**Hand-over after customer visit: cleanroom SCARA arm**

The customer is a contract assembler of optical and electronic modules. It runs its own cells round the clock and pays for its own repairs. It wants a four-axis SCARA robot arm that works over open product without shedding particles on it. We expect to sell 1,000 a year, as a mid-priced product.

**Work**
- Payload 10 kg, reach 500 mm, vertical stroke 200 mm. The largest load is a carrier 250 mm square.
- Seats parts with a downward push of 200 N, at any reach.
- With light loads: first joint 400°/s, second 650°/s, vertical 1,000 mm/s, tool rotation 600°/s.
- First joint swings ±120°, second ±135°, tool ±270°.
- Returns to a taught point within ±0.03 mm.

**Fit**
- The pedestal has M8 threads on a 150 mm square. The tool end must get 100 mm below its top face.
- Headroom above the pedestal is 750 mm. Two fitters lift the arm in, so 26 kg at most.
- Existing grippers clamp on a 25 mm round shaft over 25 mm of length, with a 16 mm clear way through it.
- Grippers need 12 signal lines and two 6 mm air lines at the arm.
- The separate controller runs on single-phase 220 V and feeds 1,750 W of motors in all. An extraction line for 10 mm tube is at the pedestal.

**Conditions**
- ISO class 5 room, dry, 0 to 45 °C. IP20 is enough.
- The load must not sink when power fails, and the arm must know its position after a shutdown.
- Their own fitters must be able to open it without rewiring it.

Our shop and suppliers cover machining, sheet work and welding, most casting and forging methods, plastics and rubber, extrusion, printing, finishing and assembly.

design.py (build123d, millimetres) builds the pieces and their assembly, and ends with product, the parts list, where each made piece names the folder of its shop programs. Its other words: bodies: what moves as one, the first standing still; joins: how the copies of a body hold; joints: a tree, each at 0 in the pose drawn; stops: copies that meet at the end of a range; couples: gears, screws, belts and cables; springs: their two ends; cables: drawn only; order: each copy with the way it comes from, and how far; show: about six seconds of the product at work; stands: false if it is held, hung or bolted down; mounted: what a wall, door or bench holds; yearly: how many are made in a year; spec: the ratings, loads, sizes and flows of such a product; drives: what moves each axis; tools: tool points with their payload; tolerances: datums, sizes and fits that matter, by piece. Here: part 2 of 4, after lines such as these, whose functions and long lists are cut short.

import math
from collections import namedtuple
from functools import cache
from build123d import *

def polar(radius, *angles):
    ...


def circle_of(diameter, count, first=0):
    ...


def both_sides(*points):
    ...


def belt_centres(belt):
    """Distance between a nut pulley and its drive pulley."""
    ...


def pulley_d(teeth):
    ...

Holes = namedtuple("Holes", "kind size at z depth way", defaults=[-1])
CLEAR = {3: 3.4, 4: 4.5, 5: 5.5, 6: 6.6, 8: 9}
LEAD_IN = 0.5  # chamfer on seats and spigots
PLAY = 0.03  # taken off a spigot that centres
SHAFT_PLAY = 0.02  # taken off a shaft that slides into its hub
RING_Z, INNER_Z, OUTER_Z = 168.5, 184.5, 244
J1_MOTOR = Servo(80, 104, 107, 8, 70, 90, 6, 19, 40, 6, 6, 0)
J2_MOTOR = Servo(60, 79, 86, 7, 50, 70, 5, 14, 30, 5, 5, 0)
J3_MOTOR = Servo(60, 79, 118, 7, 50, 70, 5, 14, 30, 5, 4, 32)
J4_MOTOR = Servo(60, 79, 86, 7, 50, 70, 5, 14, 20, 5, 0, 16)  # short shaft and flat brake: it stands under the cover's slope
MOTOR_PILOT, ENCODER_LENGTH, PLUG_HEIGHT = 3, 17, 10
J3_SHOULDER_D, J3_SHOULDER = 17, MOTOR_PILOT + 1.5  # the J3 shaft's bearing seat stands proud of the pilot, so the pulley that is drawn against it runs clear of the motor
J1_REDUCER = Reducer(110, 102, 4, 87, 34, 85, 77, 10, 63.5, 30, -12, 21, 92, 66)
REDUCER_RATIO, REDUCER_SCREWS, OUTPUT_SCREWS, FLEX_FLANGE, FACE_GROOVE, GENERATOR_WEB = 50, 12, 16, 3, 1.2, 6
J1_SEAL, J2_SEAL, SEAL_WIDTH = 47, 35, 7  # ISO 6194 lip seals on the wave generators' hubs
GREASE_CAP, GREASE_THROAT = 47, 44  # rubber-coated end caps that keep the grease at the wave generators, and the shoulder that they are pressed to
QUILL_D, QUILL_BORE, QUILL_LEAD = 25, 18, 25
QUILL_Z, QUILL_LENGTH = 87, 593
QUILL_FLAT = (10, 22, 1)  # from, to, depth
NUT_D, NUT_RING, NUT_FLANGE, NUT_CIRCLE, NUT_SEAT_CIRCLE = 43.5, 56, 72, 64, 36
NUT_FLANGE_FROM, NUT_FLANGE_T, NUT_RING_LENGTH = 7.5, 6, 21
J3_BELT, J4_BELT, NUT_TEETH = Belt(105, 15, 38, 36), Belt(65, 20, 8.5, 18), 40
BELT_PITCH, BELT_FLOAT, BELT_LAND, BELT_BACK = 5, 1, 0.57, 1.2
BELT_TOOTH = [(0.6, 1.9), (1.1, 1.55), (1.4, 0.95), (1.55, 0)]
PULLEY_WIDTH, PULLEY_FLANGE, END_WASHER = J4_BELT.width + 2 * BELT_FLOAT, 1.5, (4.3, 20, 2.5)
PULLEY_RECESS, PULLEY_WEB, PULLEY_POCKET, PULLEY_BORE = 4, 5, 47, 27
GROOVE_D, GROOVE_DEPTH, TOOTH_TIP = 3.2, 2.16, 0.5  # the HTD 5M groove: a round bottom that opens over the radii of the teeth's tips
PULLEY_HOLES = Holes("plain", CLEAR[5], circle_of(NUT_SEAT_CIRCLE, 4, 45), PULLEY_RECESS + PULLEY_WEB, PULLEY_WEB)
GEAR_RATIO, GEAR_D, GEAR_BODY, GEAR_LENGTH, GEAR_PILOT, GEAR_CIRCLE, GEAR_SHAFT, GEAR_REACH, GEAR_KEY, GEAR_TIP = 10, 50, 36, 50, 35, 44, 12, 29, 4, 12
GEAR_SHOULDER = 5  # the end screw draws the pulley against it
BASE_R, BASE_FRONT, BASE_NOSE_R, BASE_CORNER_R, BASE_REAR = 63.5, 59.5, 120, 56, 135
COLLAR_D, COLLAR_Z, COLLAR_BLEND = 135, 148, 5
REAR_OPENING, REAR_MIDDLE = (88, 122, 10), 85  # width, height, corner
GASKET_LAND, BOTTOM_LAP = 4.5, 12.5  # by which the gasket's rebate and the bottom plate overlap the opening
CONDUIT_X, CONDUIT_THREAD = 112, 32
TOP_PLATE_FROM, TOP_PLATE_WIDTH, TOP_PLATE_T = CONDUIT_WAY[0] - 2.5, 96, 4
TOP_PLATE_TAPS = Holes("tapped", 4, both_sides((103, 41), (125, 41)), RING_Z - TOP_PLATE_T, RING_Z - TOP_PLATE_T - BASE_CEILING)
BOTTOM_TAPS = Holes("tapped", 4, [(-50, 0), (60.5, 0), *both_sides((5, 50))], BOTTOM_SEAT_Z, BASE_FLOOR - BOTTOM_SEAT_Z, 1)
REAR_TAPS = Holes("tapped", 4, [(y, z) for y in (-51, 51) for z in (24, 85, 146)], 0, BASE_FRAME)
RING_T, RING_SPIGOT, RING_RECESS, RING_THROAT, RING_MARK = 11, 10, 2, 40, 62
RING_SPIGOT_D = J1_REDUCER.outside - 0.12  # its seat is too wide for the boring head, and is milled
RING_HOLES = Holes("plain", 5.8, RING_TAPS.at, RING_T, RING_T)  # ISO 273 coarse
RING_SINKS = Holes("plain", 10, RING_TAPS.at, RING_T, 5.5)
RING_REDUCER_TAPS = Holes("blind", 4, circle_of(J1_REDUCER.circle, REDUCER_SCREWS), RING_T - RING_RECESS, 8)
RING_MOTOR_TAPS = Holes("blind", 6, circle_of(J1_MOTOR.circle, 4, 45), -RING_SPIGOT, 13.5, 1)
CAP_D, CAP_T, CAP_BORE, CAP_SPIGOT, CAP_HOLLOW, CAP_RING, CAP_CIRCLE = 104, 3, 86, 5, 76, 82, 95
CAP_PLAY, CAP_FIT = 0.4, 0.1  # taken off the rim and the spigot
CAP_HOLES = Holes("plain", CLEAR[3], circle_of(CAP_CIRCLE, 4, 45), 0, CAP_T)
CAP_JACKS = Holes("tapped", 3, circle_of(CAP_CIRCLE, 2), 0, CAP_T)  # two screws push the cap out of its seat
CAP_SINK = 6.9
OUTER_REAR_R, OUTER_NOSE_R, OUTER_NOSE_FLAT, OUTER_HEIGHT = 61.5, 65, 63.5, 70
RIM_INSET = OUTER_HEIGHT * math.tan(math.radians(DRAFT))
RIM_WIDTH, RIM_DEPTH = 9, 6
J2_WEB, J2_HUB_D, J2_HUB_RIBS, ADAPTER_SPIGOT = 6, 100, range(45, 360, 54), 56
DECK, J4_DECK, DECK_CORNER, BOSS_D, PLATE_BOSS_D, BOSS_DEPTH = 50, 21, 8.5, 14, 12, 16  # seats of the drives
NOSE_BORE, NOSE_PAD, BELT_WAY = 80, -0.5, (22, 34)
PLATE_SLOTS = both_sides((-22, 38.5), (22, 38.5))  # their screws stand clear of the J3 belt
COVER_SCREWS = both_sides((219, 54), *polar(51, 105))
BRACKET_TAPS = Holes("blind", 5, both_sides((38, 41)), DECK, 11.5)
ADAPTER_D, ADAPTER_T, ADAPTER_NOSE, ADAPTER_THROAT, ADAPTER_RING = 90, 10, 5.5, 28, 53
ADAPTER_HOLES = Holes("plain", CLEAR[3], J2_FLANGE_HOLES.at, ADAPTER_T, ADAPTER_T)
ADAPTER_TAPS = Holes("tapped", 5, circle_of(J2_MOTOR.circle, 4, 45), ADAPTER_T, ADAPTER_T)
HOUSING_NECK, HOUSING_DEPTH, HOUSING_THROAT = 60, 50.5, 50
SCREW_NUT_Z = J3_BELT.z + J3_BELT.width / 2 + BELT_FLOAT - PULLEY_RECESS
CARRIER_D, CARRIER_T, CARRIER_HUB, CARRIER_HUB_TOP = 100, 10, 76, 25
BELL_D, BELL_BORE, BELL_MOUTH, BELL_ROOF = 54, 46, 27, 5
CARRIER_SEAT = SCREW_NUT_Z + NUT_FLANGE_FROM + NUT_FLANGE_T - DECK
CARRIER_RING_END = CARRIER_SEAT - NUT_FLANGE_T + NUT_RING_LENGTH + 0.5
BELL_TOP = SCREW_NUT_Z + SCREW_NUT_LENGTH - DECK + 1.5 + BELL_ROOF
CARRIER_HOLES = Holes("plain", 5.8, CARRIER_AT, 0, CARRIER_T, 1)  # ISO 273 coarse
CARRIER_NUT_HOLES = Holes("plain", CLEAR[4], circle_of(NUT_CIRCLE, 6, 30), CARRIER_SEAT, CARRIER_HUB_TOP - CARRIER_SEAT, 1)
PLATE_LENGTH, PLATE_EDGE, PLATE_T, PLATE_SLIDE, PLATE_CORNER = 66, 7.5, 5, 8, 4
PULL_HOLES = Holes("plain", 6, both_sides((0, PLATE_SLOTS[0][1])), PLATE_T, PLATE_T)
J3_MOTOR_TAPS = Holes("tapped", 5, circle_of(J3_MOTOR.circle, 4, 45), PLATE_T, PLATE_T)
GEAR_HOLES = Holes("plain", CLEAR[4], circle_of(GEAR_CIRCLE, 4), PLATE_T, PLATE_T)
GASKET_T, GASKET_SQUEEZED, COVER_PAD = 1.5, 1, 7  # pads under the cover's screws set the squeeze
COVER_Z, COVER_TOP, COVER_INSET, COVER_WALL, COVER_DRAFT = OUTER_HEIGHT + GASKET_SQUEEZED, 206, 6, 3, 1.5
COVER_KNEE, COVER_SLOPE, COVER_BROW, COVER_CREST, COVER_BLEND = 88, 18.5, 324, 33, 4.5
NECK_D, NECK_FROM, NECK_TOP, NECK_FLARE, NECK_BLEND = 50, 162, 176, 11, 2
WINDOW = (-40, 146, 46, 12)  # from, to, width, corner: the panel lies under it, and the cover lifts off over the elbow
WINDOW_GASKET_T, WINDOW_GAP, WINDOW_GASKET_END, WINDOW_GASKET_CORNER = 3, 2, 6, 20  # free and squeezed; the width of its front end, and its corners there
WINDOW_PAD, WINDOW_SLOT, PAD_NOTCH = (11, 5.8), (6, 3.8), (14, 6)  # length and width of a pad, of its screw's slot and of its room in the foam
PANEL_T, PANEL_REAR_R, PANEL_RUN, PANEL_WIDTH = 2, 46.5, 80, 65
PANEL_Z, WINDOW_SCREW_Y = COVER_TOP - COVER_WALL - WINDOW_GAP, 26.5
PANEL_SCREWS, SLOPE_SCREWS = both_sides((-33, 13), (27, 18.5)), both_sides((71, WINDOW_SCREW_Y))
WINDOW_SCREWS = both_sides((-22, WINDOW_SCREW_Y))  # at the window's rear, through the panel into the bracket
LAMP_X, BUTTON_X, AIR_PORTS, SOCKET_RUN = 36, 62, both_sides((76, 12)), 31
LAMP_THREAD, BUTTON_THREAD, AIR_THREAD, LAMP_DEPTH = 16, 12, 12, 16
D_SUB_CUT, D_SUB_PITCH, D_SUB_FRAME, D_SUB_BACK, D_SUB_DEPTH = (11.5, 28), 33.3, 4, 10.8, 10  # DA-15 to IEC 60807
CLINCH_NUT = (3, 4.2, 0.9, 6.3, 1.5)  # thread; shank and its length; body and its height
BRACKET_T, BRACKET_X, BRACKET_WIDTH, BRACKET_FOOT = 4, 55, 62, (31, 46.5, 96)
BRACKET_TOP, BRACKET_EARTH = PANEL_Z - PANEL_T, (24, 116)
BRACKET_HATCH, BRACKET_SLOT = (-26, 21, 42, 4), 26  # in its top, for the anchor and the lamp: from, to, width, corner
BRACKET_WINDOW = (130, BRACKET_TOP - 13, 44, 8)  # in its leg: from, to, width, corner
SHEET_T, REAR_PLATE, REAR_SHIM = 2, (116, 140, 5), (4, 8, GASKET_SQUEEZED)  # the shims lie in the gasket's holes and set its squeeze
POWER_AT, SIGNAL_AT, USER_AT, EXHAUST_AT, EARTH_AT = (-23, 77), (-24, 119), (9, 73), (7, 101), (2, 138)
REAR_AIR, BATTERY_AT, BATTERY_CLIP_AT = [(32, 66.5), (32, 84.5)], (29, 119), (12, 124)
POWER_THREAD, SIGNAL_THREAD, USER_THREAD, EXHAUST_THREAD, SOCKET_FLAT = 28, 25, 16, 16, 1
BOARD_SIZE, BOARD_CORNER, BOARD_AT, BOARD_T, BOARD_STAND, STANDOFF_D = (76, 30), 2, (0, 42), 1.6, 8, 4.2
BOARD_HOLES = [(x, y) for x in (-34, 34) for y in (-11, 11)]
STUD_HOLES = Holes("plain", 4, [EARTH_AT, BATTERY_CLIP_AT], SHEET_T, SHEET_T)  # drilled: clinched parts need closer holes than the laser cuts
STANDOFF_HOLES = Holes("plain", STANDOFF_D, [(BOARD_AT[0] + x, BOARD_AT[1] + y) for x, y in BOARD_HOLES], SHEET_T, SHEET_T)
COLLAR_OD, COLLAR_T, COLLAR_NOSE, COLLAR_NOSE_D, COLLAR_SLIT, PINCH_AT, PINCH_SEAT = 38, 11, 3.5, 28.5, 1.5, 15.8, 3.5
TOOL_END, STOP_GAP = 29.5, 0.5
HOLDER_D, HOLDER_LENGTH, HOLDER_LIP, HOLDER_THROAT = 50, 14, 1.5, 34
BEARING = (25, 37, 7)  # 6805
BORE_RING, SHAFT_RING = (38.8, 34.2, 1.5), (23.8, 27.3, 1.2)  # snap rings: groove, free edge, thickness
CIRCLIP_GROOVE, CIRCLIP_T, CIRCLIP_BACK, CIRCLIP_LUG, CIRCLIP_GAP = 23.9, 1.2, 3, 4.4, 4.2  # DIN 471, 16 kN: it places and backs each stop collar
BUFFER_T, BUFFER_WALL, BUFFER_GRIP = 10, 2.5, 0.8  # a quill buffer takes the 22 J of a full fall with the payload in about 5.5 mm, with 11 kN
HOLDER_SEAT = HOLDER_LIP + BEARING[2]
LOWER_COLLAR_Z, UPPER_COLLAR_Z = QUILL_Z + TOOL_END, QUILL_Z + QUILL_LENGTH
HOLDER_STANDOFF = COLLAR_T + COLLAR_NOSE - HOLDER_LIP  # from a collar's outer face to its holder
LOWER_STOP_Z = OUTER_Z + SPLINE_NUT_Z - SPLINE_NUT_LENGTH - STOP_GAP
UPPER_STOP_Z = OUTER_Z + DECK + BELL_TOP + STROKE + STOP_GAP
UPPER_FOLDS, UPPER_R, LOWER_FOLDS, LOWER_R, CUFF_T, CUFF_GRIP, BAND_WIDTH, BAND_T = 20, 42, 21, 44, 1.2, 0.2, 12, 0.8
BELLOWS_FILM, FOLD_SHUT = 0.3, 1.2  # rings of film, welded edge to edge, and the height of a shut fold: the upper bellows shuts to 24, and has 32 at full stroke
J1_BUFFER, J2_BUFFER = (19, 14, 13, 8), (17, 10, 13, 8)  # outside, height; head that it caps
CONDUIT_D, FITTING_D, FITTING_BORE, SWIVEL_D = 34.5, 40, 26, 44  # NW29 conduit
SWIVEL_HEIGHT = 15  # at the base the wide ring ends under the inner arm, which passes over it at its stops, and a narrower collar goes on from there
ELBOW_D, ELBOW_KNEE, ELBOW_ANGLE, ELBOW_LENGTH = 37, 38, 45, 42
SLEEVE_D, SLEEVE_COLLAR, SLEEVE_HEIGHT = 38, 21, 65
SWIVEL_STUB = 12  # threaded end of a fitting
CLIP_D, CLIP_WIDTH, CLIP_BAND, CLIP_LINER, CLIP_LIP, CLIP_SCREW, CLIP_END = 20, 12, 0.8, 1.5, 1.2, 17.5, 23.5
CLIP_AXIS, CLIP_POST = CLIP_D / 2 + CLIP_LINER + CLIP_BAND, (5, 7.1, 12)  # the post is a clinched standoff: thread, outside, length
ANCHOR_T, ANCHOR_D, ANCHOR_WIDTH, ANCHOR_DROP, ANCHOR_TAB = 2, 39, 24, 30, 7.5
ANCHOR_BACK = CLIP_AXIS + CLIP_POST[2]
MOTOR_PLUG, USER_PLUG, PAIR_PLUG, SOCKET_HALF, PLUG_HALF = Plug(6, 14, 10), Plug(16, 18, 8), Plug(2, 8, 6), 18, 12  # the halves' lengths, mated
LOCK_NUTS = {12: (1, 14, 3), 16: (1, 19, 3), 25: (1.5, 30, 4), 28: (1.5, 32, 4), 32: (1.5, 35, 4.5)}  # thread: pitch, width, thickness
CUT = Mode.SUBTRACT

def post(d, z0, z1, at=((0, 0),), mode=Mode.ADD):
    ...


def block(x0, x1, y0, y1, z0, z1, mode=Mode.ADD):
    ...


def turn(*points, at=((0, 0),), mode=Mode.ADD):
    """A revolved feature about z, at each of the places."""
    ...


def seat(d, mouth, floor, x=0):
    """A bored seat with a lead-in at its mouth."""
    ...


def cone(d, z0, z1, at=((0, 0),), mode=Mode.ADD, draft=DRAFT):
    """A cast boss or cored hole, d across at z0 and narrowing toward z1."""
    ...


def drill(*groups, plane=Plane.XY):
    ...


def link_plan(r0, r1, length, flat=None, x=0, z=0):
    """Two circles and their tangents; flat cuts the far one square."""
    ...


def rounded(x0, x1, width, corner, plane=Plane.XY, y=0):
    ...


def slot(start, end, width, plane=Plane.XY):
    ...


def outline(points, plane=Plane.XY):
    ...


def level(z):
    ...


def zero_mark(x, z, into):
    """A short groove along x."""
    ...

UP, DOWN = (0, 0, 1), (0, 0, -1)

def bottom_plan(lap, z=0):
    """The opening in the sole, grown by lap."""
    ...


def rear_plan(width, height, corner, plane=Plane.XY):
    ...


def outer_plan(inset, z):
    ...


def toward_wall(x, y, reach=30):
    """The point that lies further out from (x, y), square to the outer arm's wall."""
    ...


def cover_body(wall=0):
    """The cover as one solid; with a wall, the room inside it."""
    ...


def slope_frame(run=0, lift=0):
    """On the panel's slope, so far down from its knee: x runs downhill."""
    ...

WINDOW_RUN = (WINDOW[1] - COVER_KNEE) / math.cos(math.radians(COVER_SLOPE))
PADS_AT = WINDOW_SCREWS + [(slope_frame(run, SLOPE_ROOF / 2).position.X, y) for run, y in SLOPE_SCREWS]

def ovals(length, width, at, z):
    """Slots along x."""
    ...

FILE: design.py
@cache
def cover_room():
    """The room inside the cover, less the pads that reach down to the panel."""
    with BuildPart() as pads:
        extrude(ovals(*WINDOW_PAD, PADS_AT, 150), COVER_TOP - 150, UP)
        add(Pos(0, 0, -WINDOW_GAP) * cover_body(COVER_WALL), mode=CUT)
    return cover_body(COVER_WALL) - pads.part


@cache
def cover_openings():
    """The window over the panel and the screw holes; the die forms them along z."""
    with BuildPart() as openings:
        extrude(rounded(*WINDOW, level(150)), COVER_TOP - 149, UP)
        extrude(ovals(*WINDOW_SLOT, PADS_AT, 150), COVER_TOP - 149, UP)
        post(CLEAR[4], OUTER_HEIGHT, COVER_Z + COVER_WALL, COVER_SCREWS)
    return openings.part


def make_top_cover():
    with BuildPart() as cover:
        add(cover_body())
        add(cover_room(), mode=CUT)
        post(COVER_PAD, OUTER_HEIGHT, COVER_Z, COVER_SCREWS)
        add(cover_openings(), mode=CUT)
    return cover.part


# ---- Turned pieces

def make_j1_ring():
    rim, spigot, recess = COLLAR_D / 2, RING_SPIGOT_D / 2, RING_T - RING_RECESS
    with BuildPart() as ring:
        turn((0, -RING_SPIGOT), (spigot - LEAD_IN, -RING_SPIGOT), (spigot, LEAD_IN - RING_SPIGOT), (spigot, 0), (rim - LEAD_IN, 0), (rim, LEAD_IN), (rim, RING_T - LEAD_IN), (rim - LEAD_IN, RING_T), (0, RING_T))
        seat(J1_REDUCER.outside, RING_T, recess)
        seat(J1_SEAL, recess, recess - SEAL_WIDTH)
        seat(J1_MOTOR.pilot, -RING_SPIGOT, MOTOR_PILOT + 0.5 - RING_SPIGOT)
        post(RING_THROAT, -RING_SPIGOT, RING_T, mode=CUT)
        zero_mark(RING_MARK, RING_T, DOWN)
        drill(RING_HOLES, RING_SINKS, RING_REDUCER_TAPS, RING_MOTOR_TAPS)
    return ring.part


def groove(root, outside, z0, z1):
    turn((root / 2, z0), (outside / 2, z0), (outside / 2, z1), (root / 2, z1), mode=CUT)


ADAPTER_GROOVE = (ADAPTER_SPIGOT - 2.4, -1.5, -3.5)  # root, from, to
CAP_GROOVE = (CAP_BORE - 3.2, -CAP_T - 1, -CAP_T - 3.6)


def make_j2_adapter():
    rim, nose, pilot = ADAPTER_D / 2, (ADAPTER_SPIGOT - PLAY) / 2, ADAPTER_T - MOTOR_PILOT - 0.5
    with BuildPart() as adapter:
        turn((0, -ADAPTER_NOSE), (nose - LEAD_IN, -ADAPTER_NOSE), (nose, LEAD_IN - ADAPTER_NOSE), (nose, 0), (rim - LEAD_IN, 0), (rim, LEAD_IN), (rim, ADAPTER_T - LEAD_IN), (rim - LEAD_IN, ADAPTER_T), (0, ADAPTER_T))
        groove(ADAPTER_GROOVE[0], ADAPTER_D, *ADAPTER_GROOVE[1:])
        seat(J2_MOTOR.pilot, ADAPTER_T, pilot)
        seat(J2_SEAL, pilot, pilot - SEAL_WIDTH)
        post(ADAPTER_THROAT, -ADAPTER_NOSE, ADAPTER_T, mode=CUT)
        drill(ADAPTER_HOLES, ADAPTER_TAPS)
    return adapter.part


@cache
def make_arm_cap():
    rim, spigot, end = (CAP_D - CAP_PLAY) / 2, (CAP_BORE - CAP_FIT) / 2, -CAP_T - CAP_SPIGOT
    with BuildPart() as cap:
        turn((0, 0), (rim - LEAD_IN, 0), (rim, -LEAD_IN), (rim, -CAP_T), (spigot, -CAP_T), (spigot, end + LEAD_IN), (spigot - LEAD_IN, end), (0, end))
        groove(CAP_GROOVE[0], CAP_D, *CAP_GROOVE[1:])
        post(CAP_HOLLOW, end, -CAP_T - 1, mode=CUT)
        drill(CAP_HOLES, CAP_JACKS)
        turn((0, 0), (CAP_SINK / 2, 0), (0, -CAP_SINK / 2), at=CAP_HOLES.at, mode=CUT)
    return cap.part


CARRIER_OUTSIDE = [(BELL_D - 2 * LEAD_IN, BELL_TOP), (BELL_D, BELL_TOP - LEAD_IN), (BELL_D, CARRIER_HUB_TOP), (CARRIER_HUB - 2 * LEAD_IN, CARRIER_HUB_TOP), (CARRIER_HUB, CARRIER_HUB_TOP - LEAD_IN),
                   (CARRIER_HUB, CARRIER_T), (CARRIER_D - 2 * LEAD_IN, CARRIER_T), (CARRIER_D, CARRIER_T - LEAD_IN), (CARRIER_D, LEAD_IN), (CARRIER_D - 2 * LEAD_IN, 0)]  # diameter and z


def make_nut_carrier():
    with BuildPart() as carrier:
        turn((0, BELL_TOP), *[(d / 2, z) for d, z in CARRIER_OUTSIDE], (0, 0))
        seat(NUT_FLANGE + 1, 0, CARRIER_SEAT)
        seat(NUT_RING, CARRIER_SEAT, CARRIER_RING_END)
        post(BELL_BORE, 0, BELL_TOP - BELL_ROOF, mode=CUT)
        post(BELL_MOUTH, 0, BELL_TOP, mode=CUT)
        drill(CARRIER_HOLES, CARRIER_NUT_HOLES)
    return carrier.part


def groove_circle(teeth):
    return pulley_d(teeth) - 2 * GROOVE_DEPTH + GROOVE_D


def pulley_plan(teeth, z=0):
    """HTD 5M teeth, with a groove on +x."""
    with BuildSketch() as plan:
        Circle(pulley_d(teeth) / 2)
        with PolarLocations(groove_circle(teeth) / 2, teeth):
            Circle(GROOVE_D / 2, mode=CUT)
        fillet(plan.vertices(), TOOTH_TIP)
    return Pos(0, 0, z) * plan.sketch.face()


@cache
def make_nut_pulley():
    rim = pulley_d(NUT_TEETH) / 2
    with BuildPart() as pulley:
        extrude(pulley_plan(NUT_TEETH), PULLEY_WIDTH, UP)
        turn((rim - LEAD_IN, PULLEY_WIDTH), (rim + 1, PULLEY_WIDTH), (rim + 1, PULLEY_WIDTH - LEAD_IN - 1), mode=CUT)  # leads the belt on
        seat(NUT_D, 0, PULLEY_RECESS)
        seat(PULLEY_POCKET, PULLEY_WIDTH, PULLEY_RECESS + PULLEY_WEB)
        post(PULLEY_BORE, 0, PULLEY_WIDTH, mode=CUT)
        drill(PULLEY_HOLES)
    return pulley.part


PINCH = Plane((0, PINCH_AT, COLLAR_T / 2), (0, 0, 1), (1, 0, 0))  # across the collar's slit, z along the pinch screw
PINCH_HOLES = [Holes("plain", 6, [(0, 0)], COLLAR_OD / 2, COLLAR_OD / 2 - PINCH_SEAT), Holes("plain", CLEAR[3], [(0, 0)], PINCH_SEAT, PINCH_SEAT), Holes("tapped", 3, [(0, 0)], 0, COLLAR_OD / 2)]


@cache
def make_clamp_collar():
    """Slit collar; its nose bears on the inner ring of a holder's bearing, or on a stop's circlip."""
    rim, nose, top = COLLAR_OD / 2, COLLAR_NOSE_D / 2, COLLAR_T + COLLAR_NOSE
    with BuildPart() as collar:
        turn((0, 0), (rim - LEAD_IN, 0), (rim, LEAD_IN), (rim, COLLAR_T - LEAD_IN), (rim - LEAD_IN, COLLAR_T), (nose, COLLAR_T), (nose, top), (0, top))
        seat(QUILL_D, 0, top)
        block(-COLLAR_SLIT / 2, COLLAR_SLIT / 2, 0, rim, 0, top, CUT)
        drill(*PINCH_HOLES, plane=PINCH)
    return collar.part


@cache
def make_bellows_holder():
    rim = HOLDER_D / 2
    with BuildPart() as holder:
        turn((0, 0), (rim - LEAD_IN, 0), (rim, LEAD_IN), (rim, HOLDER_LENGTH - LEAD_IN), (rim - LEAD_IN, HOLDER_LENGTH), (0, HOLDER_LENGTH))
        post(HOLDER_THROAT, 0, HOLDER_LENGTH, mode=CUT)
        seat(BEARING[1], HOLDER_LENGTH, HOLDER_LIP)
        post(BORE_RING[0], HOLDER_SEAT, HOLDER_SEAT + BORE_RING[2] + 0.2, mode=CUT)  # snap ring groove
    return holder.part


# ---- Buffers and gaskets

def buffer_cap(outside, height, head, head_height):
    """Urethane cap that grips a stop screw's head; its open end is z = 0."""
    with BuildPart() as cap:
        cone(outside, 0, height, draft=1)
        fillet(cap.edges().sort_by(Axis.Z)[-1], 1)
        post(head - BUFFER_GRIP, 0, head_height, mode=CUT)
        post(0.75 * head, 0, height - BUFFER_WALL, mode=CUT)  # keeps the crown as thin as the wall
    return cap.part


@cache
def make_j1_buffer():
    return buffer_cap(*J1_BUFFER)


def make_j2_buffer():
    return buffer_cap(*J2_BUFFER)


@cache
def make_quill_buffer():
    with BuildPart() as ring:
        post(COLLAR_OD - 2, 0, BUFFER_T)
        post(QUILL_D - BUFFER_GRIP, 0, BUFFER_T, mode=CUT)
    return ring.part


def make_cover_gasket():
    with BuildPart() as gasket:
        with BuildSketch():
            add(outer_plan(COVER_INSET + 0.3, 0))
            add(outer_plan(RIM_INSET + RIM_WIDTH, 0), mode=CUT)
            with Locations(*COVER_SCREWS):
                Circle(COVER_PAD / 2 + 3.5)
            add(outer_plan(COVER_INSET + 0.3, 0), mode=Mode.INTERSECT)
            for x, y in COVER_SCREWS:
                add(slot((x, y), toward_wall(x, y), COVER_PAD + 0.2), mode=CUT)
        extrude(amount=GASKET_T)
    return gasket.part


def pad_notches(z):
    """In the window gasket, round both rear pads; they open toward the window."""
    (x, y), (length, width) = WINDOW_SCREWS[0], PAD_NOTCH
    return rounded(x - length / 2, x + length / 2, 2 * y + width, width / 2, level(z))


def make_window_gasket():
    """Self-adhesive: it stays on the panel when the cover comes off, and follows its knee."""
    t, end, (start, _, width, corner) = WINDOW_GASKET_T, WINDOW_RUN + WINDOW_GASKET_END, WINDOW
    under, over = ((slope_frame(end, lift).position.X, slope_frame(end, lift).position.Z) for lift in (0, t))
    knees = (COVER_KNEE, PANEL_Z), (COVER_KNEE + t * math.tan(math.radians(COVER_SLOPE / 2)), PANEL_Z + t)
    with BuildPart() as gasket:
        with BuildSketch(Plane.XZ) as side:
            Polygon((0, PANEL_Z), knees[0], under, over, knees[1], (0, PANEL_Z + t), align=None)
            for knee, radius in zip(knees, (2 * PANEL_T, 2 * PANEL_T + t)):
                fillet(side.vertices().sort_by_distance(knee)[0], radius)
        extrude(amount=PANEL_WIDTH / 2, both=True)
        fillet(gasket.edges().filter_by(lambda e: abs(e.length - t) < 0.01 and e.center().X > COVER_KNEE + 10), WINDOW_GASKET_CORNER)
        extrude(round_end(PANEL_WIDTH, PANEL_Z), t, UP)
        extrude([rounded(start, COVER_KNEE + corner, width, corner, level(PANEL_Z)), pad_notches(PANEL_Z)], 2 * t, both=True, mode=CUT)
        extrude(rounded(-2 * corner, WINDOW_RUN, width, corner, Plane(slope_frame())), 2 * t, both=True, mode=CUT)
    return gasket.part


def make_rear_gasket():
    with BuildPart() as gasket:
        extrude(rear_plan(*REAR_PLATE), GASKET_T)
        extrude(rear_plan(*REAR_OPENING), GASKET_T, mode=CUT)
        post(REAR_SHIM[1], 0, GASKET_T, REAR_TAPS.at, CUT)
    return gasket.part


def make_bottom_gasket():
    with BuildPart() as gasket:
        extrude(bottom_plan(GASKET_LAND - 0.3), GASKET_T)
        extrude(bottom_plan(0), GASKET_T, mode=CUT)
    return gasket.part


# ---- Sheet pieces

def motor_plate(pilot, holes):
    """Slides in its four slots to tension a belt."""
    with BuildPart() as plate:
        extrude(rounded(-PLATE_LENGTH / 2, PLATE_LENGTH / 2, 2 * (PLATE_SLOTS[0][1] + PLATE_EDGE), PLATE_CORNER), PLATE_T)
        post(pilot + 0.3, 0, PLATE_T, mode=CUT)
        for x, y in PLATE_SLOTS:
            extrude(slot((x - PLATE_SLIDE / 2, y), (x + PLATE_SLIDE / 2, y), CLEAR[5]), PLATE_T, mode=CUT)
        drill(holes, PULL_HOLES)
    return plate.part


def make_j3_motor_plate():
    return motor_plate(J3_MOTOR.pilot, J3_MOTOR_TAPS)


def make_j4_gearhead_plate():
    return motor_plate(GEAR_PILOT, GEAR_HOLES)


PANEL_PLAY = 0.3  # round the barrel of a panel fitting


def make_conduit_plate():
    with BuildPart() as plate:
        extrude(rounded(TOP_PLATE_FROM + 0.3, BASE_REAR + 20, TOP_PLATE_WIDTH - 0.6, 7), TOP_PLATE_T)
        block(BASE_REAR, 200, -60, 60, 0, TOP_PLATE_T, CUT)
        post(CONDUIT_THREAD + PANEL_PLAY, 0, TOP_PLATE_T, [(CONDUIT_X, 0)], CUT)
        post(CLEAR[4], 0, TOP_PLATE_T, TOP_PLATE_TAPS.at, CUT)
    return plate.part


def make_bottom_plate():
    with BuildPart() as plate:
        extrude(bottom_plan(BOTTOM_LAP), SHEET_T)
        post(CLEAR[4], 0, SHEET_T, BOTTOM_TAPS.at, CUT)
    return plate.part


def make_rear_plate():
    with BuildPart() as plate:
        extrude(rear_plan(*REAR_PLATE), SHEET_T)
        for thread, at in ((POWER_THREAD, POWER_AT), (SIGNAL_THREAD, SIGNAL_AT), (USER_THREAD, USER_AT)):  # a flat clocks each socket
            with BuildSketch() as hole:
                with Locations(at):
                    Circle((thread + PANEL_PLAY) / 2)
                with Locations((at[0] + (thread + PANEL_PLAY) / 2 - SOCKET_FLAT, at[1])):
                    Rectangle(thread, thread, align=(Align.MIN, Align.CENTER), mode=CUT)
            extrude(hole.sketch.face(), SHEET_T, UP, mode=CUT)
        post(EXHAUST_THREAD + PANEL_PLAY, 0, SHEET_T, [EXHAUST_AT], CUT)
        post(AIR_THREAD + PANEL_PLAY, 0, SHEET_T, REAR_AIR, CUT)
        post(CLEAR[4], 0, SHEET_T, REAR_TAPS.at, CUT)
        drill(STANDOFF_HOLES, STUD_HOLES)
    return plate.part


def round_end(width, z=0):
    """The rear end of the panel and of the bracket, which follows the cover's wall."""
    with BuildSketch(level(z)) as plan:
        Circle(PANEL_REAR_R)
        Rectangle(PANEL_REAR_R + 1, width, align=(Align.MAX, Align.CENTER), mode=Mode.INTERSECT)
    return plan.sketch.face()


BRACKET_PANEL_TAPS = Holes("tapped", 4, PANEL_SCREWS, BRACKET_TOP, BRACKET_T)
BRACKET_COVER_TAPS = Holes("tapped", 3, WINDOW_SCREWS, BRACKET_TOP, BRACKET_T)
BRACKET_LEG = Plane((BRACKET_X, 0, 0), (0, 1, 0), (1, 0, 0))  # the leg's front face: x across, y up
BRACKET_EARTH_TAP = Holes("tapped", 4, [BRACKET_EARTH], 0, BRACKET_T)


def make_conduit_bracket():
    t, (foot_from, foot_to, foot_width), (sill, lintel, window, corner) = BRACKET_T, BRACKET_FOOT, BRACKET_WINDOW
    with BuildPart() as bracket:
        with BuildSketch(Plane.XZ) as side:
            Polygon((foot_from, DECK), (BRACKET_X, DECK), (BRACKET_X, BRACKET_TOP), (0, BRACKET_TOP), (0, BRACKET_TOP - t), (BRACKET_X - t, BRACKET_TOP - t), (BRACKET_X - t, DECK + t), (foot_from, DECK + t), align=None)
            fillet(side.vertices().filter_by(lambda v: abs(v.X - BRACKET_X) < 0.01), 2 * t)
            fillet(side.vertices().filter_by(lambda v: abs(v.X - BRACKET_X + t) < 0.01), t)
        extrude(amount=BRACKET_WIDTH / 2, both=True)
        extrude(round_end(BRACKET_WIDTH, BRACKET_TOP), t, DOWN)
        extrude(rounded(foot_from, foot_to, foot_width, 3, level(DECK)), t)
        extrude(rounded(*BRACKET_HATCH, level(BRACKET_TOP)), t, DOWN, mode=CUT)
        block(0, BRACKET_X, -BRACKET_SLOT / 2, BRACKET_SLOT / 2, lintel - 1, BRACKET_TOP, CUT)
        extrude(rounded(-window / 2, window / 2, lintel - sill, corner, BRACKET_LEG, (sill + lintel) / 2), -t, mode=CUT)
        post(CLEAR[5], DECK, DECK + t, BRACKET_TAPS.at, CUT)
        drill(BRACKET_PANEL_TAPS, BRACKET_COVER_TAPS)
        drill(BRACKET_EARTH_TAP, plane=BRACKET_LEG)
    return bracket.part


JACK_HOLES = Holes("plain", 3.2, both_sides((SOCKET_RUN, D_SUB_PITCH / 2)), 0, PANEL_T)
CLINCH_HOLES = Holes("plain", CLINCH_NUT[1], SLOPE_SCREWS, 0, PANEL_T)

PANEL_HOLES = [(CONDUIT_THREAD + PANEL_PLAY, [(0, 0)]), (LAMP_THREAD + PANEL_PLAY, [(LAMP_X, 0)]), (BUTTON_THREAD + PANEL_PLAY, [(BUTTON_X, 0)]), (AIR_THREAD + PANEL_PLAY, AIR_PORTS), (CLEAR[4], PANEL_SCREWS), (CLEAR[3], WINDOW_SCREWS)]


def make_user_panel():
    slope = Plane(slope_frame())
    under, over = ((slope_frame(PANEL_RUN, lift).position.X, slope_frame(PANEL_RUN, lift).position.Z) for lift in (-PANEL_T, 0))
    with BuildPart() as panel:
        with BuildSketch(Plane.XZ) as side:
            Polygon((0, BRACKET_TOP), (COVER_KNEE - PANEL_T * math.tan(math.radians(COVER_SLOPE / 2)), BRACKET_TOP), under, over, (COVER_KNEE, PANEL_Z), (0, PANEL_Z), align=None)
            knee = side.vertices().filter_by(lambda v: abs(v.X - COVER_KNEE) < 1).sort_by(Axis.Y)
            fillet(knee[0], PANEL_T)
            fillet(side.vertices().sort_by_distance(knee[1])[0], 2 * PANEL_T)
        extrude(amount=PANEL_WIDTH / 2, both=True)
        fillet(panel.edges().filter_by(lambda e: abs(e.length - PANEL_T) < 0.01 and e.center().X > COVER_KNEE + 10), 6)
        extrude(round_end(PANEL_WIDTH, PANEL_Z), PANEL_T, DOWN)
        for d, at in PANEL_HOLES:
            post(d, BRACKET_TOP, PANEL_Z, at, CUT)
        extrude(rounded(SOCKET_RUN - D_SUB_CUT[0] / 2, SOCKET_RUN + D_SUB_CUT[0] / 2, D_SUB_CUT[1], 2, slope), -PANEL_T, mode=CUT)
        drill(CLINCH_HOLES, JACK_HOLES, plane=slope)
    return panel.part


ANCHOR_LEG = Plane((ANCHOR_BACK, 0, -ANCHOR_DROP), (0, 1, 0), (-1, 0, 0))  # the leg's back at the clip's level: x across, z toward the harness
ANCHOR_HOLE = Holes("plain", CLIP_POST[1], [(CLIP_SCREW, 0)], 0, ANCHOR_T, 1)


@cache
def make_harness_anchor():
    """A ring that the lock nut clamps, and a leg with a tab for the clip; z = 0 against the panel."""
    t, end = ANCHOR_T, ANCHOR_TAB - ANCHOR_DROP - 2 * ANCHOR_T
    with BuildPart() as anchor:
        with BuildSketch(Plane.XZ) as side:
            Polygon((0, 0), (0, -t), (ANCHOR_BACK - t, -t), (ANCHOR_BACK - t, end), (ANCHOR_BACK, end), (ANCHOR_BACK, 0), align=None)
            fillet(side.vertices().sort_by_distance((ANCHOR_BACK - t, -t))[0], t)
            fillet(side.vertices().sort_by_distance((ANCHOR_BACK, 0))[0], 2 * t)
        extrude(amount=ANCHOR_WIDTH / 2, both=True)
        post(ANCHOR_D, -t, 0)
        extrude(rounded(-ANCHOR_WIDTH / 2, CLIP_SCREW + ANCHOR_TAB, 2 * ANCHOR_TAB, 3, ANCHOR_LEG), t)
        post(CONDUIT_THREAD + PANEL_PLAY, -t, 0, mode=CUT)
        drill(ANCHOR_HOLE, plane=ANCHOR_LEG)
    return anchor.part


def make_encoder_board():
    with BuildPart() as board:
        extrude(rounded(-BOARD_SIZE[0] / 2, BOARD_SIZE[0] / 2, BOARD_SIZE[1], BOARD_CORNER), BOARD_T)
        post(3.2, 0, BOARD_T, BOARD_HOLES, CUT)
    return board.part


# ---- Bought: servo motors and the gearhead; z = 0 at the flange, the shaft points up

def frame_plan(m, z, reliefs=True):
    with BuildSketch(level(z)) as plan:
        Rectangle(m.frame, m.frame)
        Circle(m.corner / 2, mode=Mode.INTERSECT)
        if reliefs:  # room for the flange screws and their key
            for a in (45, 135, 225, 315):
                add(slot(*polar(m.circle / 2, a), *polar(m.corner, a), 2 * m.screw + 2), mode=CUT)
    return plan.sketch.face()


def stator_end(m):
    return ENCODER_LENGTH + m.brake - m.length


def power_plug(m):
    return Vector(m.frame / 2 + PLUG_HEIGHT / 2, 9, stator_end(m) + 10)


def encoder_plug(m):
    return Vector(m.frame / 2 + PLUG_HEIGHT / 2, -9, ENCODER_LENGTH / 2 - m.length)


@cache
def make_motor_stator(m):
    end, plug = stator_end(m), power_plug(m)
    with BuildPart() as stator:
        extrude(frame_plan(m, 0, False), m.flange, DOWN)
        extrude(frame_plan(m, end), -m.flange - end, UP)
        post(m.pilot - PLAY, 0, MOTOR_PILOT)
        post(CLEAR[m.screw], -m.flange, 0, circle_of(m.circle, 4, 45), CUT)
        post(m.shaft + 1.06, end, MOTOR_PILOT, mode=CUT)
        if m == J3_MOTOR:
            post(J3_SHOULDER_D + 0.06, -12, MOTOR_PILOT, mode=CUT)
        post(m.frame / 2 + 1, end + 8, -12, mode=CUT)
        block(m.frame / 2, m.frame / 2 + PLUG_HEIGHT, plug.Y - 8, plug.Y + 8, plug.Z - 8, plug.Z + 8)
    return stator.part


@cache
def make_motor_rotor(m):
    with BuildPart() as rotor:
        post(m.shaft - SHAFT_PLAY, 0, m.reach)
        post(m.shaft + 1, 6 - m.length, MOTOR_PILOT)
        if m == J3_MOTOR:
            post(J3_SHOULDER_D, -12.05, J3_SHOULDER)
        post(m.frame / 2, stator_end(m) + 8.05, -12.05)
        post(m.frame / 2, 6 - m.length, 8 - m.length)  # encoder disc
        if m.brake:
            post(m.frame - 18, stator_end(m) - 9, stator_end(m) - 5)  # brake disc
        block(0, m.shaft / 2 + 0.4 * m.key, 0.01 - m.key / 2, m.key / 2 - 0.01, 7, m.reach - 1)  # DIN 6885 key
        if m.tip:
            post(m.tip, m.reach - 14, m.reach, mode=CUT)
    return rotor.part


@cache
def make_motor_encoder(m):
    plug, d = encoder_plug(m), 0.7 * m.frame
    with BuildPart() as encoder:
        post(d, -m.length, ENCODER_LENGTH - m.length)
        chamfer(encoder.edges().sort_by(Axis.Z)[0], 3)
        block(d / 2 - 8, m.frame / 2 + PLUG_HEIGHT, plug.Y - 7, plug.Y + 7, plug.Z - 6, plug.Z + 6)
        post(d - 8, 3 - m.length, ENCODER_LENGTH - m.length, mode=CUT)
    return encoder.part


def make_motor_brake(m):
    end = stator_end(m)
    with BuildPart() as brake:
        extrude(frame_plan(m, end), m.brake, DOWN)
        post(m.shaft + 3, end - m.brake, end, mode=CUT)
        post(m.frame - 17, end - 9.1, end - 4.9, mode=CUT)
    return brake.part


def keyed_bore(d, key, z0, z1):
    post(d, z0, z1, mode=CUT)
    block(0, d / 2 + 0.4 * key + 0.2, -key / 2, key / 2, z0, z1, CUT)


def make_gearhead_housing():
    m = J4_MOTOR
    with BuildPart() as housing:
        post(GEAR_D, -GEAR_BODY, 0)
        post(GEAR_PILOT - PLAY, 0, 4)
        extrude(frame_plan(m, -GEAR_LENGTH, False), GEAR_LENGTH - GEAR_BODY, UP)
        post(GEAR_SHAFT + 3.06, -GEAR_LENGTH, 4, mode=CUT)
        post(36.2, -26, -12, mode=CUT)  # ring gear
        post(26.06, -GEAR_LENGTH, -26, mode=CUT)
        post(30.2, -GEAR_BODY - 4, -GEAR_BODY, mode=CUT)
        seat(m.pilot, -GEAR_LENGTH, MOTOR_PILOT + 0.5 - GEAR_LENGTH)
        post(4, -9, 0, GEAR_HOLES.at, CUT)
        post(m.screw, -GEAR_LENGTH, 12 - GEAR_LENGTH, circle_of(m.circle, 4, 45), CUT)
    return housing.part


def make_gearhead_output():
    with BuildPart() as output:
        post(GEAR_SHAFT - SHAFT_PLAY, 0, GEAR_REACH)
        post(GEAR_SHAFT + 3, -13, GEAR_SHOULDER)
        post(36, -25.95, -12.05)  # planet carrier
        post(8.2, -26, -15, mode=CUT)
        block(0, GEAR_SHAFT / 2 + 0.4 * GEAR_KEY, 0.01 - GEAR_KEY / 2, GEAR_KEY / 2 - 0.01, GEAR_SHOULDER + 1, GEAR_REACH - 3)
        post(4, GEAR_REACH - GEAR_TIP, GEAR_REACH, mode=CUT)
    return output.part


def make_gearhead_input():
    m = J4_MOTOR
    with BuildPart() as sun:
        post(26, MOTOR_PILOT + 2 - GEAR_LENGTH, -27)
        post(30, -GEAR_BODY - 3.95, -GEAR_BODY - 0.05)
        post(8, -27, -16)  # sun gear
        keyed_bore(m.shaft, m.key, -GEAR_LENGTH, m.reach + 0.5 - GEAR_LENGTH)
    return sun.part


J3_HUB = (DECK + PLATE_T - J3_SHOULDER - J3_BELT.z, J3_MOTOR.reach - J3_SHOULDER + 1)  # from the belt's middle up to the shaft's shoulder, and the hub's length
J4_HUB = (J4_DECK + PLATE_T - GEAR_SHOULDER - J4_BELT.z, GEAR_REACH - GEAR_SHOULDER + 1)


def make_drive_pulley(belt, bore, key, hub):
    """Flanged HTD 5M pulley; z = 0 at the belt's middle. An end screw draws its hub against the shaft's shoulder."""
    half, (top, length) = belt.width / 2 + BELT_FLOAT, hub
    with BuildPart() as pulley:
        extrude(Rot(0, 0, 180 / belt.pinion) * pulley_plan(belt.pinion, -half), 2 * half, UP)
        for side in (1, -1):
            post(round(pulley_d(belt.pinion) + 4), side * half, side * (half + PULLEY_FLANGE))
        post(2 * bore - 2, top - length, top)
        keyed_bore(bore, key, top - length, top)
    return pulley.part


def make_belt(b):
    """Round the nut pulley on the origin and the drive pulley toward -x."""
    centres = belt_centres(b)
    big, small = (n * BELT_PITCH / (2 * math.pi) for n in (NUT_TEETH, b.pinion))
    wrap = math.pi / 2 + math.asin((big - small) / centres)
    run = centres * math.sin(wrap)

    def point(s, out):
        side, s = math.copysign(1, s), abs(s)
        angle = min(s / big, wrap) + max(s - big * wrap - run, 0) / small
        along = min(max(s - big * wrap, 0) / run, 1)
        radius = big + (small - big) * along + out
        return radius * math.cos(angle) - centres * along, side * radius * math.sin(angle)

    half = big * wrap + run + small * (math.pi - wrap)
    tooth = [(-u, h) for u, h in BELT_TOOTH[::-1]] + BELT_TOOTH
    inside = [point((k - b.teeth // 2) * 2 * half / b.teeth + u, -BELT_LAND - h) for k in range(b.teeth) for u, h in tooth]
    with BuildPart() as belt:
        extrude(link_plan(small + BELT_BACK, big + BELT_BACK, centres, x=-centres), b.width / 2, both=True)
        extrude(outline(inside), b.width, both=True, mode=CUT)
    return belt.part


# ---- Bought: strain wave units; z = 0 at the flexspline's flange

def race(r, play):
    """The V of the crossed roller track, from bottom to top."""
    radius, middle = r.race / 2 + play, (FLEX_FLANGE + ring_top(r)) / 2
    return [(radius, middle - 3.5), (radius + 3, middle), (radius, middle + 3.5)]


def ring_top(r):
    return r.height - r.width - 1


def face_groove(ring, z, way):
    turn((ring / 2 - 0.25, z), (ring / 2 + 1.75, z), (ring / 2 + 1.75, z + way * FACE_GROOVE), (ring / 2 - 0.25, z + way * FACE_GROOVE), mode=CUT)


def make_flexspline(r):
    rim, inner, teeth = (r.outside - PLAY) / 2, r.flange_ring / 2 - 1.5, r.teeth / 2
    with BuildPart() as flexspline:
        turn((inner, 0), (rim, 0), (rim, FLEX_FLANGE), (inner, FLEX_FLANGE), (inner, 2.2), (teeth, 2.2), (teeth, r.height - 0.5), (teeth - 0.8, r.height - 0.5), (teeth - 0.8, 1.4), (inner, 1.4))
        face_groove(r.flange_ring, 0, 1)
        post(CLEAR[r.screw], 0, FLEX_FLANGE, circle_of(r.circle, REDUCER_SCREWS), CUT)
    return flexspline.part


def make_bearing_outer(r, tapped):
    rim, bore = (r.outside - PLAY) / 2, r.race / 2 + 0.03
    with BuildPart() as ring:
        turn((bore, FLEX_FLANGE), *race(r, 0.03), (bore, ring_top(r)), (rim, ring_top(r)), (rim, FLEX_FLANGE))
        post(r.screw if tapped else CLEAR[r.screw], FLEX_FLANGE, FLEX_FLANGE + 8 if tapped else r.height, circle_of(r.circle, REDUCER_SCREWS), CUT)
    return ring.part


def make_bearing_inner(r):
    top, bore = r.height - r.width, r.teeth / 2 + 1
    with BuildPart() as ring:
        turn((bore, FLEX_FLANGE + 0.5), (r.race / 2, FLEX_FLANGE + 0.5), *race(r, 0), (r.race / 2, ring_top(r)), (r.spline / 2 - 0.5, top), (bore, top))
        post(r.screw, top - 13, top, circle_of(r.spline_circle, OUTPUT_SCREWS), CUT)
    return ring.part


def make_circular_spline(r):
    with BuildPart() as spline:
        post(r.spline - PLAY, r.height - r.width, r.height)
        post(r.teeth + 0.1, 0, r.height, mode=CUT)
        face_groove(r.spline_ring, r.height, -1)
        post(CLEAR[r.screw], 0, r.height, circle_of(r.spline_circle, OUTPUT_SCREWS), CUT)
    return spline.part


def make_wave_generator(r, m):
    cam, top, low = r.teeth / 2 - 0.85, r.height - 1, r.height - r.width + 0.5
    with BuildPart() as generator:
        turn((0, r.hub_from), (r.hub / 2 - 1, r.hub_from), (r.hub / 2, r.hub_from + 2), (r.hub / 2, low + 2), (cam - 7, low + 2), (cam - 7, low), (cam, low), (cam, top), (cam - 7, top), (cam - 7, top - 2), (0, top - 2))
        keyed_bore(m.shaft, m.key, r.hub_from, r.shaft_end)
        post(CLEAR[m.tip], 0, top, mode=CUT)
        post(2 * m.tip, r.shaft_end + GENERATOR_WEB, top, mode=CUT)
    return generator.part


def make_lip_seal(bore, outside):
    lip, rim = bore / 2 - 0.2, outside / 2 + 0.1
    with BuildPart() as seal:
        turn((lip + 1.5, 0), (rim, 0), (rim, SEAL_WIDTH), (rim - 1.5, SEAL_WIDTH), (rim - 1.5, 1.5), (lip + 2.5, 1.5), (lip + 2.5, 6), (lip + 0.8, 6), (lip, 4.8), (lip + 1.5, 2))
    return seal.part


@cache
def make_grease_cap():
    """A rubber-coated steel cup; z = 0 at its closed end, which faces the grease."""
    with BuildPart() as cap:
        post(GREASE_CAP + 0.25, 0, SEAL_WIDTH)
        post(GREASE_CAP - 3, 1.5, SEAL_WIDTH, mode=CUT)
    return cap.part


# ---- Bought: the ball screw spline; a nut's z = 0 is its pulley end

SPLINE_GROOVES = polar(QUILL_D / 2 + 0.7, 60, 180, 300)
QUILL_RING_GROOVE, STOP_BACK = COLLAR_T + COLLAR_NOSE + BEARING[2], BUFFER_T + COLLAR_T + COLLAR_NOSE


def make_quill():
    flat_from, flat_to, flat_depth = QUILL_FLAT
    first = SCREW_NUT_Z + OUTER_Z - QUILL_Z - QUILL_LEAD
    with BuildPart() as quill:
        post(QUILL_D - SHAFT_PLAY, 0, QUILL_LENGTH)
        chamfer(quill.edges().filter_by(GeomType.CIRCLE), LEAD_IN)
        path = Edge.make_helix(QUILL_LEAD, QUILL_LEAD, QUILL_D / 2 + 0.7)
        track = Solid.sweep(Face(Wire.make_circle(1.8, Plane(path @ 0, z_dir=path % 0))), path, is_frenet=True)
        for k in range(math.ceil((QUILL_LENGTH + 2 - first) / QUILL_LEAD)):  # the screw's groove runs out at the top, where the nut goes on
            add(Pos(0, 0, first + k * QUILL_LEAD) * Rot(0, 0, 30) * track, mode=CUT)
        post(4, TOOL_END + 30, QUILL_LENGTH, SPLINE_GROOVES, CUT)
        post(QUILL_BORE, 0, QUILL_LENGTH, mode=CUT)
        block(QUILL_D / 2 - flat_depth, QUILL_D, -10, 10, flat_from, flat_to, CUT)
        for z, way in ((TOOL_END + QUILL_RING_GROOVE, 1), (QUILL_LENGTH - QUILL_RING_GROOVE, -1)):
            groove(SHAFT_RING[0], QUILL_D + 1, z, z + way * (SHAFT_RING[2] + 0.1))
        for z, way in ((LOWER_STOP_Z - STOP_BACK - QUILL_Z, -1), (UPPER_STOP_Z + STOP_BACK - QUILL_Z, 1)):  # for the stops' circlips
            groove(CIRCLIP_GROOVE, QUILL_D + 1, z - way * 0.1, z + way * CIRCLIP_T)
    return quill.part


def make_ball_nut(length, splined):
    middle = -NUT_FLANGE_FROM - NUT_RING_LENGTH / 2
    with BuildPart() as nut:
        post(NUT_D - PLAY, -length, 0)
        post(NUT_D + 4, middle - 6, middle + 6)  # races of the support bearing
        post(QUILL_D + 0.04, -length, 0, mode=CUT)
        post(5, -9, 0, PULLEY_HOLES.at, CUT)
        if splined:
            post(3.94, 10 - length, -10, SPLINE_GROOVES)  # rows of balls
    return nut.part


def make_nut_bearing(tapped):
    top, middle = -NUT_FLANGE_FROM, -NUT_FLANGE_FROM - NUT_RING_LENGTH / 2
    with BuildPart() as ring:
        post(NUT_FLANGE, top - NUT_FLANGE_T, top)
        post(NUT_RING - PLAY, top - NUT_RING_LENGTH, top)
        post(NUT_D + 1, -40, 0, mode=CUT)
        post(NUT_D + 4.06, middle - 6.03, middle + 6.03, mode=CUT)
        post(4 if tapped else CLEAR[4], -40, 0, CARRIER_NUT_HOLES.at, CUT)
    return ring.part


# ---- Bought: bellows, clamps, conduit fittings, panel parts

UPPER_BELLOWS_Z, LOWER_BELLOWS_Z = OUTER_Z + NECK_TOP + 1, LOWER_COLLAR_Z + HOLDER_STANDOFF + HOLDER_LENGTH
UPPER_BELLOWS_TOP, LOWER_BELLOWS_TOP = UPPER_COLLAR_Z - HOLDER_STANDOFF - HOLDER_LENGTH, OUTER_Z + NOSE_PAD - HOUSING_DEPTH - 0.5


def bellows(folds, tip, root, low_seat, high_seat, length):
    """The folds between two cuffs."""
    lap = BELLOWS_FILM / math.sin(math.atan(length / (2 * folds) / (tip - root)))  # the film's width along the radius
    zigzag = [(tip if k % 2 else root, k * length / (2 * folds)) for k in range(1, 2 * folds)]
    low, high = low_seat / 2 - CUFF_GRIP, high_seat / 2 - CUFF_GRIP
    with BuildPart() as boot:
        turn((low, 0), (low + lap, 0), *zigzag, (high + lap, length), (high, length), *[(r - lap, z) for r, z in zigzag[::-1]])
    return boot.part


def make_upper_bellows():
    return bellows(UPPER_FOLDS, UPPER_R, 26.5, NECK_D, HOLDER_D, UPPER_BELLOWS_TOP - UPPER_BELLOWS_Z)


def make_lower_bellows():
    return bellows(LOWER_FOLDS, LOWER_R, 30, HOLDER_D, HOUSING_NECK, LOWER_BELLOWS_TOP - LOWER_BELLOWS_Z)


def make_cuff(seat_d):
    """The end of a bellows, stretched over its seat."""
    return ring(seat_d - 2 * CUFF_GRIP, seat_d - 2 * CUFF_GRIP + 2 * CUFF_T, HOLDER_LENGTH)


@cache
def make_band_clamp(seat_d):
    """Band with two lugs toward +x, which a socket screw draws together."""
    r = seat_d / 2 + CUFF_T - CUFF_GRIP - 0.1
    across = Plane((r + 5, 0, 0), (1, 0, 0), (0, 1, 0))
    with BuildPart() as clamp:
        post(2 * (r + BAND_T), -BAND_WIDTH / 2, BAND_WIDTH / 2)
        extrude(rounded(-6.5, 4.8, BAND_WIDTH, 1, across), 7, both=True)
        block(r + BAND_T, r + 10, -2, 2, -BAND_WIDTH, BAND_WIDTH, CUT)
        turn((0, -7), (2, -7), (2, 7), (3.5, 7), (3.5, 10.6), (3.1, 11), (0, 11), at=[across.location])
        with BuildSketch(across.offset(11)):
            RegularPolygon(1.5, 6, major_radius=False)
        extrude(amount=-2.2, mode=CUT)
        post(2 * r, -BAND_WIDTH, BAND_WIDTH, mode=CUT)
    return clamp.part


def conduit_mouth(frame):
    """The lipped end of a fitting, with the socket for the conduit and its latches; frame is at the rim, z outward."""
    r = FITTING_D / 2
    turn((0, -22), (r, -22), (r + 0.7, -4), (r - 0.5, -4), (r - 0.5, -2.5), (r + 1.5, -2), (r + 1.5, -0.8), (r, 0), (0, 0), at=[frame])
    turn((0, -20), (CONDUIT_D / 2 + 0.3, -20), (CONDUIT_D / 2 + 0.3, 0), (0, 0), at=[frame], mode=CUT)
    with Locations(*[frame * Rot(0, 0, 60 * k) * Pos(r + 0.5, 0, -14) for k in range(6)]):
        Box(3.6, 9, 6, mode=CUT)


@cache
def make_swivel_socket():
    """The threaded ring of a swivel fitting; z = 0 at the panel's face."""
    r, top = SWIVEL_D / 2, SWIVEL_HEIGHT
    with BuildPart() as socket:
        turn((0, -SWIVEL_STUB), (CONDUIT_THREAD / 2, -SWIVEL_STUB), (CONDUIT_THREAD / 2, 0), (r, 0), (r, top - 5), (r - 0.6, top - 4.6), (r, top - 4.2), (r, top - 1), (r - 1, top), (0, top))
        post(FITTING_BORE, -SWIVEL_STUB, top, mode=CUT)
        post(34.1, 2, top, mode=CUT)
        post(38.1, 2.9, 7.1, mode=CUT)
    return socket.part


def swivel_neck():
    """The end of a fitting that turns in its ring."""
    post(34, 2.1, SWIVEL_HEIGHT + 1)
    post(38, 3, 7)


def make_swivel_sleeve():
    with BuildPart() as sleeve:
        swivel_neck()
        post(FITTING_D, SWIVEL_HEIGHT + 0.1, SLEEVE_COLLAR)
        post(SLEEVE_D, SLEEVE_COLLAR, SLEEVE_HEIGHT - 22)
        conduit_mouth(Pos(0, 0, SLEEVE_HEIGHT))
        with Locations((0, 0, SLEEVE_COLLAR + 9)):  # grip slots under the latches
            with PolarLocations(SLEEVE_D / 2, 6):
                Box(2, 8, 10, mode=CUT)
        post(FITTING_BORE, 0, SLEEVE_HEIGHT, mode=CUT)
    return sleeve.part


ELBOW_RIM = Pos(0, 0, ELBOW_KNEE) * Rot(0, -ELBOW_ANGLE, 0) * Pos(0, 0, ELBOW_LENGTH)
ELBOW_R = 24  # of the bend's centre line
ELBOW_CUT = ELBOW_R * math.tan(math.radians(ELBOW_ANGLE / 2))


def make_swivel_elbow():
    def bent(d, z0, end):
        points = [Vector(0, 0, z0), Vector(0, 0, ELBOW_KNEE - ELBOW_CUT), (ELBOW_RIM * Pos(0, 0, ELBOW_CUT - ELBOW_LENGTH)).position, (ELBOW_RIM * Pos(0, 0, end)).position]
        path = Wire([Edge.make_line(*points[:2]), Edge.make_tangent_arc(points[1], UP, points[2]), Edge.make_line(*points[2:])])
        return Solid.sweep(Face(Wire.make_circle(d / 2, level(z0))), path)

    with BuildPart() as elbow:
        add(bent(ELBOW_D, SWIVEL_HEIGHT + 0.1, -21))
        swivel_neck()
        extrude(outline([(0, SWIVEL_HEIGHT + 1), (0, ELBOW_KNEE), (-FITTING_D * 0.7, ELBOW_KNEE), (-FITTING_D / 2, SWIVEL_HEIGHT + 6), (-FITTING_D / 2, SWIVEL_HEIGHT + 1)], Plane.XZ), 1.5, both=True)  # gusset
        conduit_mouth(ELBOW_RIM)
        add(bent(FITTING_BORE, 0, -10), mode=CUT)
    return elbow.part


@cache
def make_clip_band():
    """The steel of a lined P-clip: z = 0 under its legs, the harness along y, the screw toward +x."""
    loop, bend, leg = CLIP_AXIS - CLIP_BAND / 2, 1.5 + CLIP_BAND / 2, 1.5 * CLIP_BAND + 0.2
    fall = math.degrees(math.asin((CLIP_AXIS - leg - bend) / (loop + bend)))
    knee = polar(loop + bend, fall)[0][0]
    with BuildPart() as band:
        with BuildLine(Plane.XZ) as path:
            Line((CLIP_END, CLIP_BAND / 2), (0, CLIP_BAND / 2))
            CenterArc((0, CLIP_AXIS), loop, -90, -270 - fall)
            CenterArc((knee, leg + bend), bend, 180 - fall, 90 + fall)
            Line((knee, leg), (CLIP_END, leg))
        with BuildSketch(Plane((CLIP_END, 0, CLIP_BAND / 2), (0, 1, 0), (-1, 0, 0))):
            Rectangle(CLIP_WIDTH, CLIP_BAND)
        sweep(path=path.line)
        post(5.3, 0, 3 * CLIP_BAND, [(CLIP_SCREW, 0)], CUT)
        fillet(band.edges().filter_by(Axis.Z).group_by(Axis.X)[-1], 0.4 * CLIP_WIDTH)
    return band.part


@cache
def make_clip_liner():
    with BuildPart() as liner:
        with BuildSketch(Plane.YZ) as channel:  # grips the band's edges
            with Locations((0, CLIP_LINER / 2)):
                Rectangle(CLIP_WIDTH + 2 * CLIP_LIP, 2 * CLIP_BAND + CLIP_LINER)
            with Locations((0, CLIP_BAND / 2)):
                Rectangle(CLIP_WIDTH + 0.1, CLIP_BAND + 0.1, mode=CUT)
            with Locations((0, -0.5)):
                Rectangle(CLIP_WIDTH - 4, 1.2, mode=CUT)
        extrude(amount=8)
        revolve(channel.sketch, Axis((0, 0, CLIP_AXIS), (0, 1, 0)), 299)
        split(bisect_by=Plane.XY)
    return liner.part


@cache
def make_inline_socket(p):
    """The half on a pigtail: z = 0 at its mouth, its lead below."""
    with BuildPart() as socket:
        extrude(rounded(-p.width / 2, p.width / 2, p.height, 0.8), SOCKET_HALF, DOWN)
        block(1 - p.width / 2, p.width / 2 - 1, 1 - p.height / 2, p.height / 2 - 1, -8, 0, CUT)
        block(-1.5, 1.5, p.height / 2, p.height / 2 + 1, -4, -2)  # catch
    return socket.part


@cache
def make_inline_plug(p):
    with BuildPart() as plug:
        extrude(rounded(-p.width / 2, p.width / 2, p.height, 0.8), PLUG_HALF, UP)
        block(1.05 - p.width / 2, p.width / 2 - 1.05, 1.05 - p.height / 2, p.height / 2 - 1.05, -7.5, 0)
        extrude(outline([(p.height / 2 + y, z) for y, z in ((0, 6), (0, 3), (1.2, 3), (1.2, -4.05), (0.1, -4.05), (1.2, -6), (2.2, -6), (2.2, 10), (1.2, 10), (1.2, 6))], Plane.YZ), 2, both=True)  # latch
    return plug.part


@cache
def make_lock_nut(thread):
    """Under a panel: z = 0 down."""
    _, across, thick = LOCK_NUTS[thread]
    with BuildPart() as nut:
        with BuildSketch():
            RegularPolygon(across / 2, 6, major_radius=False)
            Circle(0.555 * across, mode=Mode.INTERSECT)
            Circle(thread / 2, mode=CUT)
        extrude(amount=-thick)
    return nut.part


def make_panel_socket(thread, height, depth):
    """Keyed circular socket with a jam nut; z = 0 at the panel's face."""
    with BuildPart() as socket:
        post(thread + 6, 0, 2.5)
        post(thread, -depth, height)
        block(thread / 2 - SOCKET_FLAT, thread, -thread, thread, -depth, 0, CUT)
        groove(thread - 7, thread - 3, 4, height)
        block(thread / 2 - 2, thread / 2 - 0.7, -1, 1, 4, height, CUT)
        post(1.4, height - 5, height, circle_of(thread / 2, thread // 2), CUT)
    return socket.part


@cache
def make_bulkhead(thread, tube, depth):
    """Push-in bulkhead union; z = 0 at the panel's face."""
    with BuildPart() as union:
        post(thread + 2, 0, 2)
        post(thread, -depth, 8.5)
        post(thread - 3, 8.5, 9.5)
        post(thread - 0.5, 9.5, 10.5)  # release collar
        post(tube, -depth, 11, mode=CUT)
    return union.part


def make_lamp():
    with BuildPart() as lamp:
        with BuildSketch(Plane.XZ):
            with BuildLine():
                Polyline((0, 18), (0, 0), (12.5, 0), (12.5, 5.5))
                RadiusArc((12.5, 5.5), (0, 18), -12.5)
            make_face()
        revolve(axis=Axis.Z)
        post(LAMP_THREAD, -LAMP_DEPTH, 0)
    return lamp.part


def make_button():
    with BuildPart() as button:
        turn((0, -LAMP_DEPTH), (BUTTON_THREAD / 2, -LAMP_DEPTH), (BUTTON_THREAD / 2, 0), (7, 0), (7, 0.7), (6, 1.5), (4.6, 1.5), (4.6, 1), (4.3, 1), (4.3, 1.5), (0, 1.5))
    return button.part


def make_d_sub():
    with BuildPart() as socket:
        extrude(rounded(-6.25, 6.25, 39.2, 1), D_SUB_FRAME)
        extrude(outline([(-4.1, -12.4), (4.1, -11), (4.1, 11), (-4.1, 12.4)]), D_SUB_FRAME + 6, UP)
        extrude(rounded(-D_SUB_BACK / 2, D_SUB_BACK / 2, 27, 2), D_SUB_DEPTH, DOWN)
        post(1.1, D_SUB_FRAME + 2, D_SUB_FRAME + 6, [(-1.4, 2.74 * (k - 3.5)) for k in range(8)] + [(1.4, 2.74 * (k - 3)) for k in range(7)], CUT)
        post(3.1, 0, D_SUB_FRAME, both_sides((0, D_SUB_PITCH / 2)), CUT)
    return socket.part


@cache
def make_jack_post():
    """Holds the D-sub to the panel, and takes the UNC 4-40 locking screw of its plug."""
    with BuildPart() as jack:
        with BuildSketch():
            RegularPolygon(4.75 / 2, 6, major_radius=False)
            Circle(1.42, mode=CUT)
        extrude(amount=4.8)
        turn((0, 0), (1.5, 0), *shank(3, 12))
    return jack.part
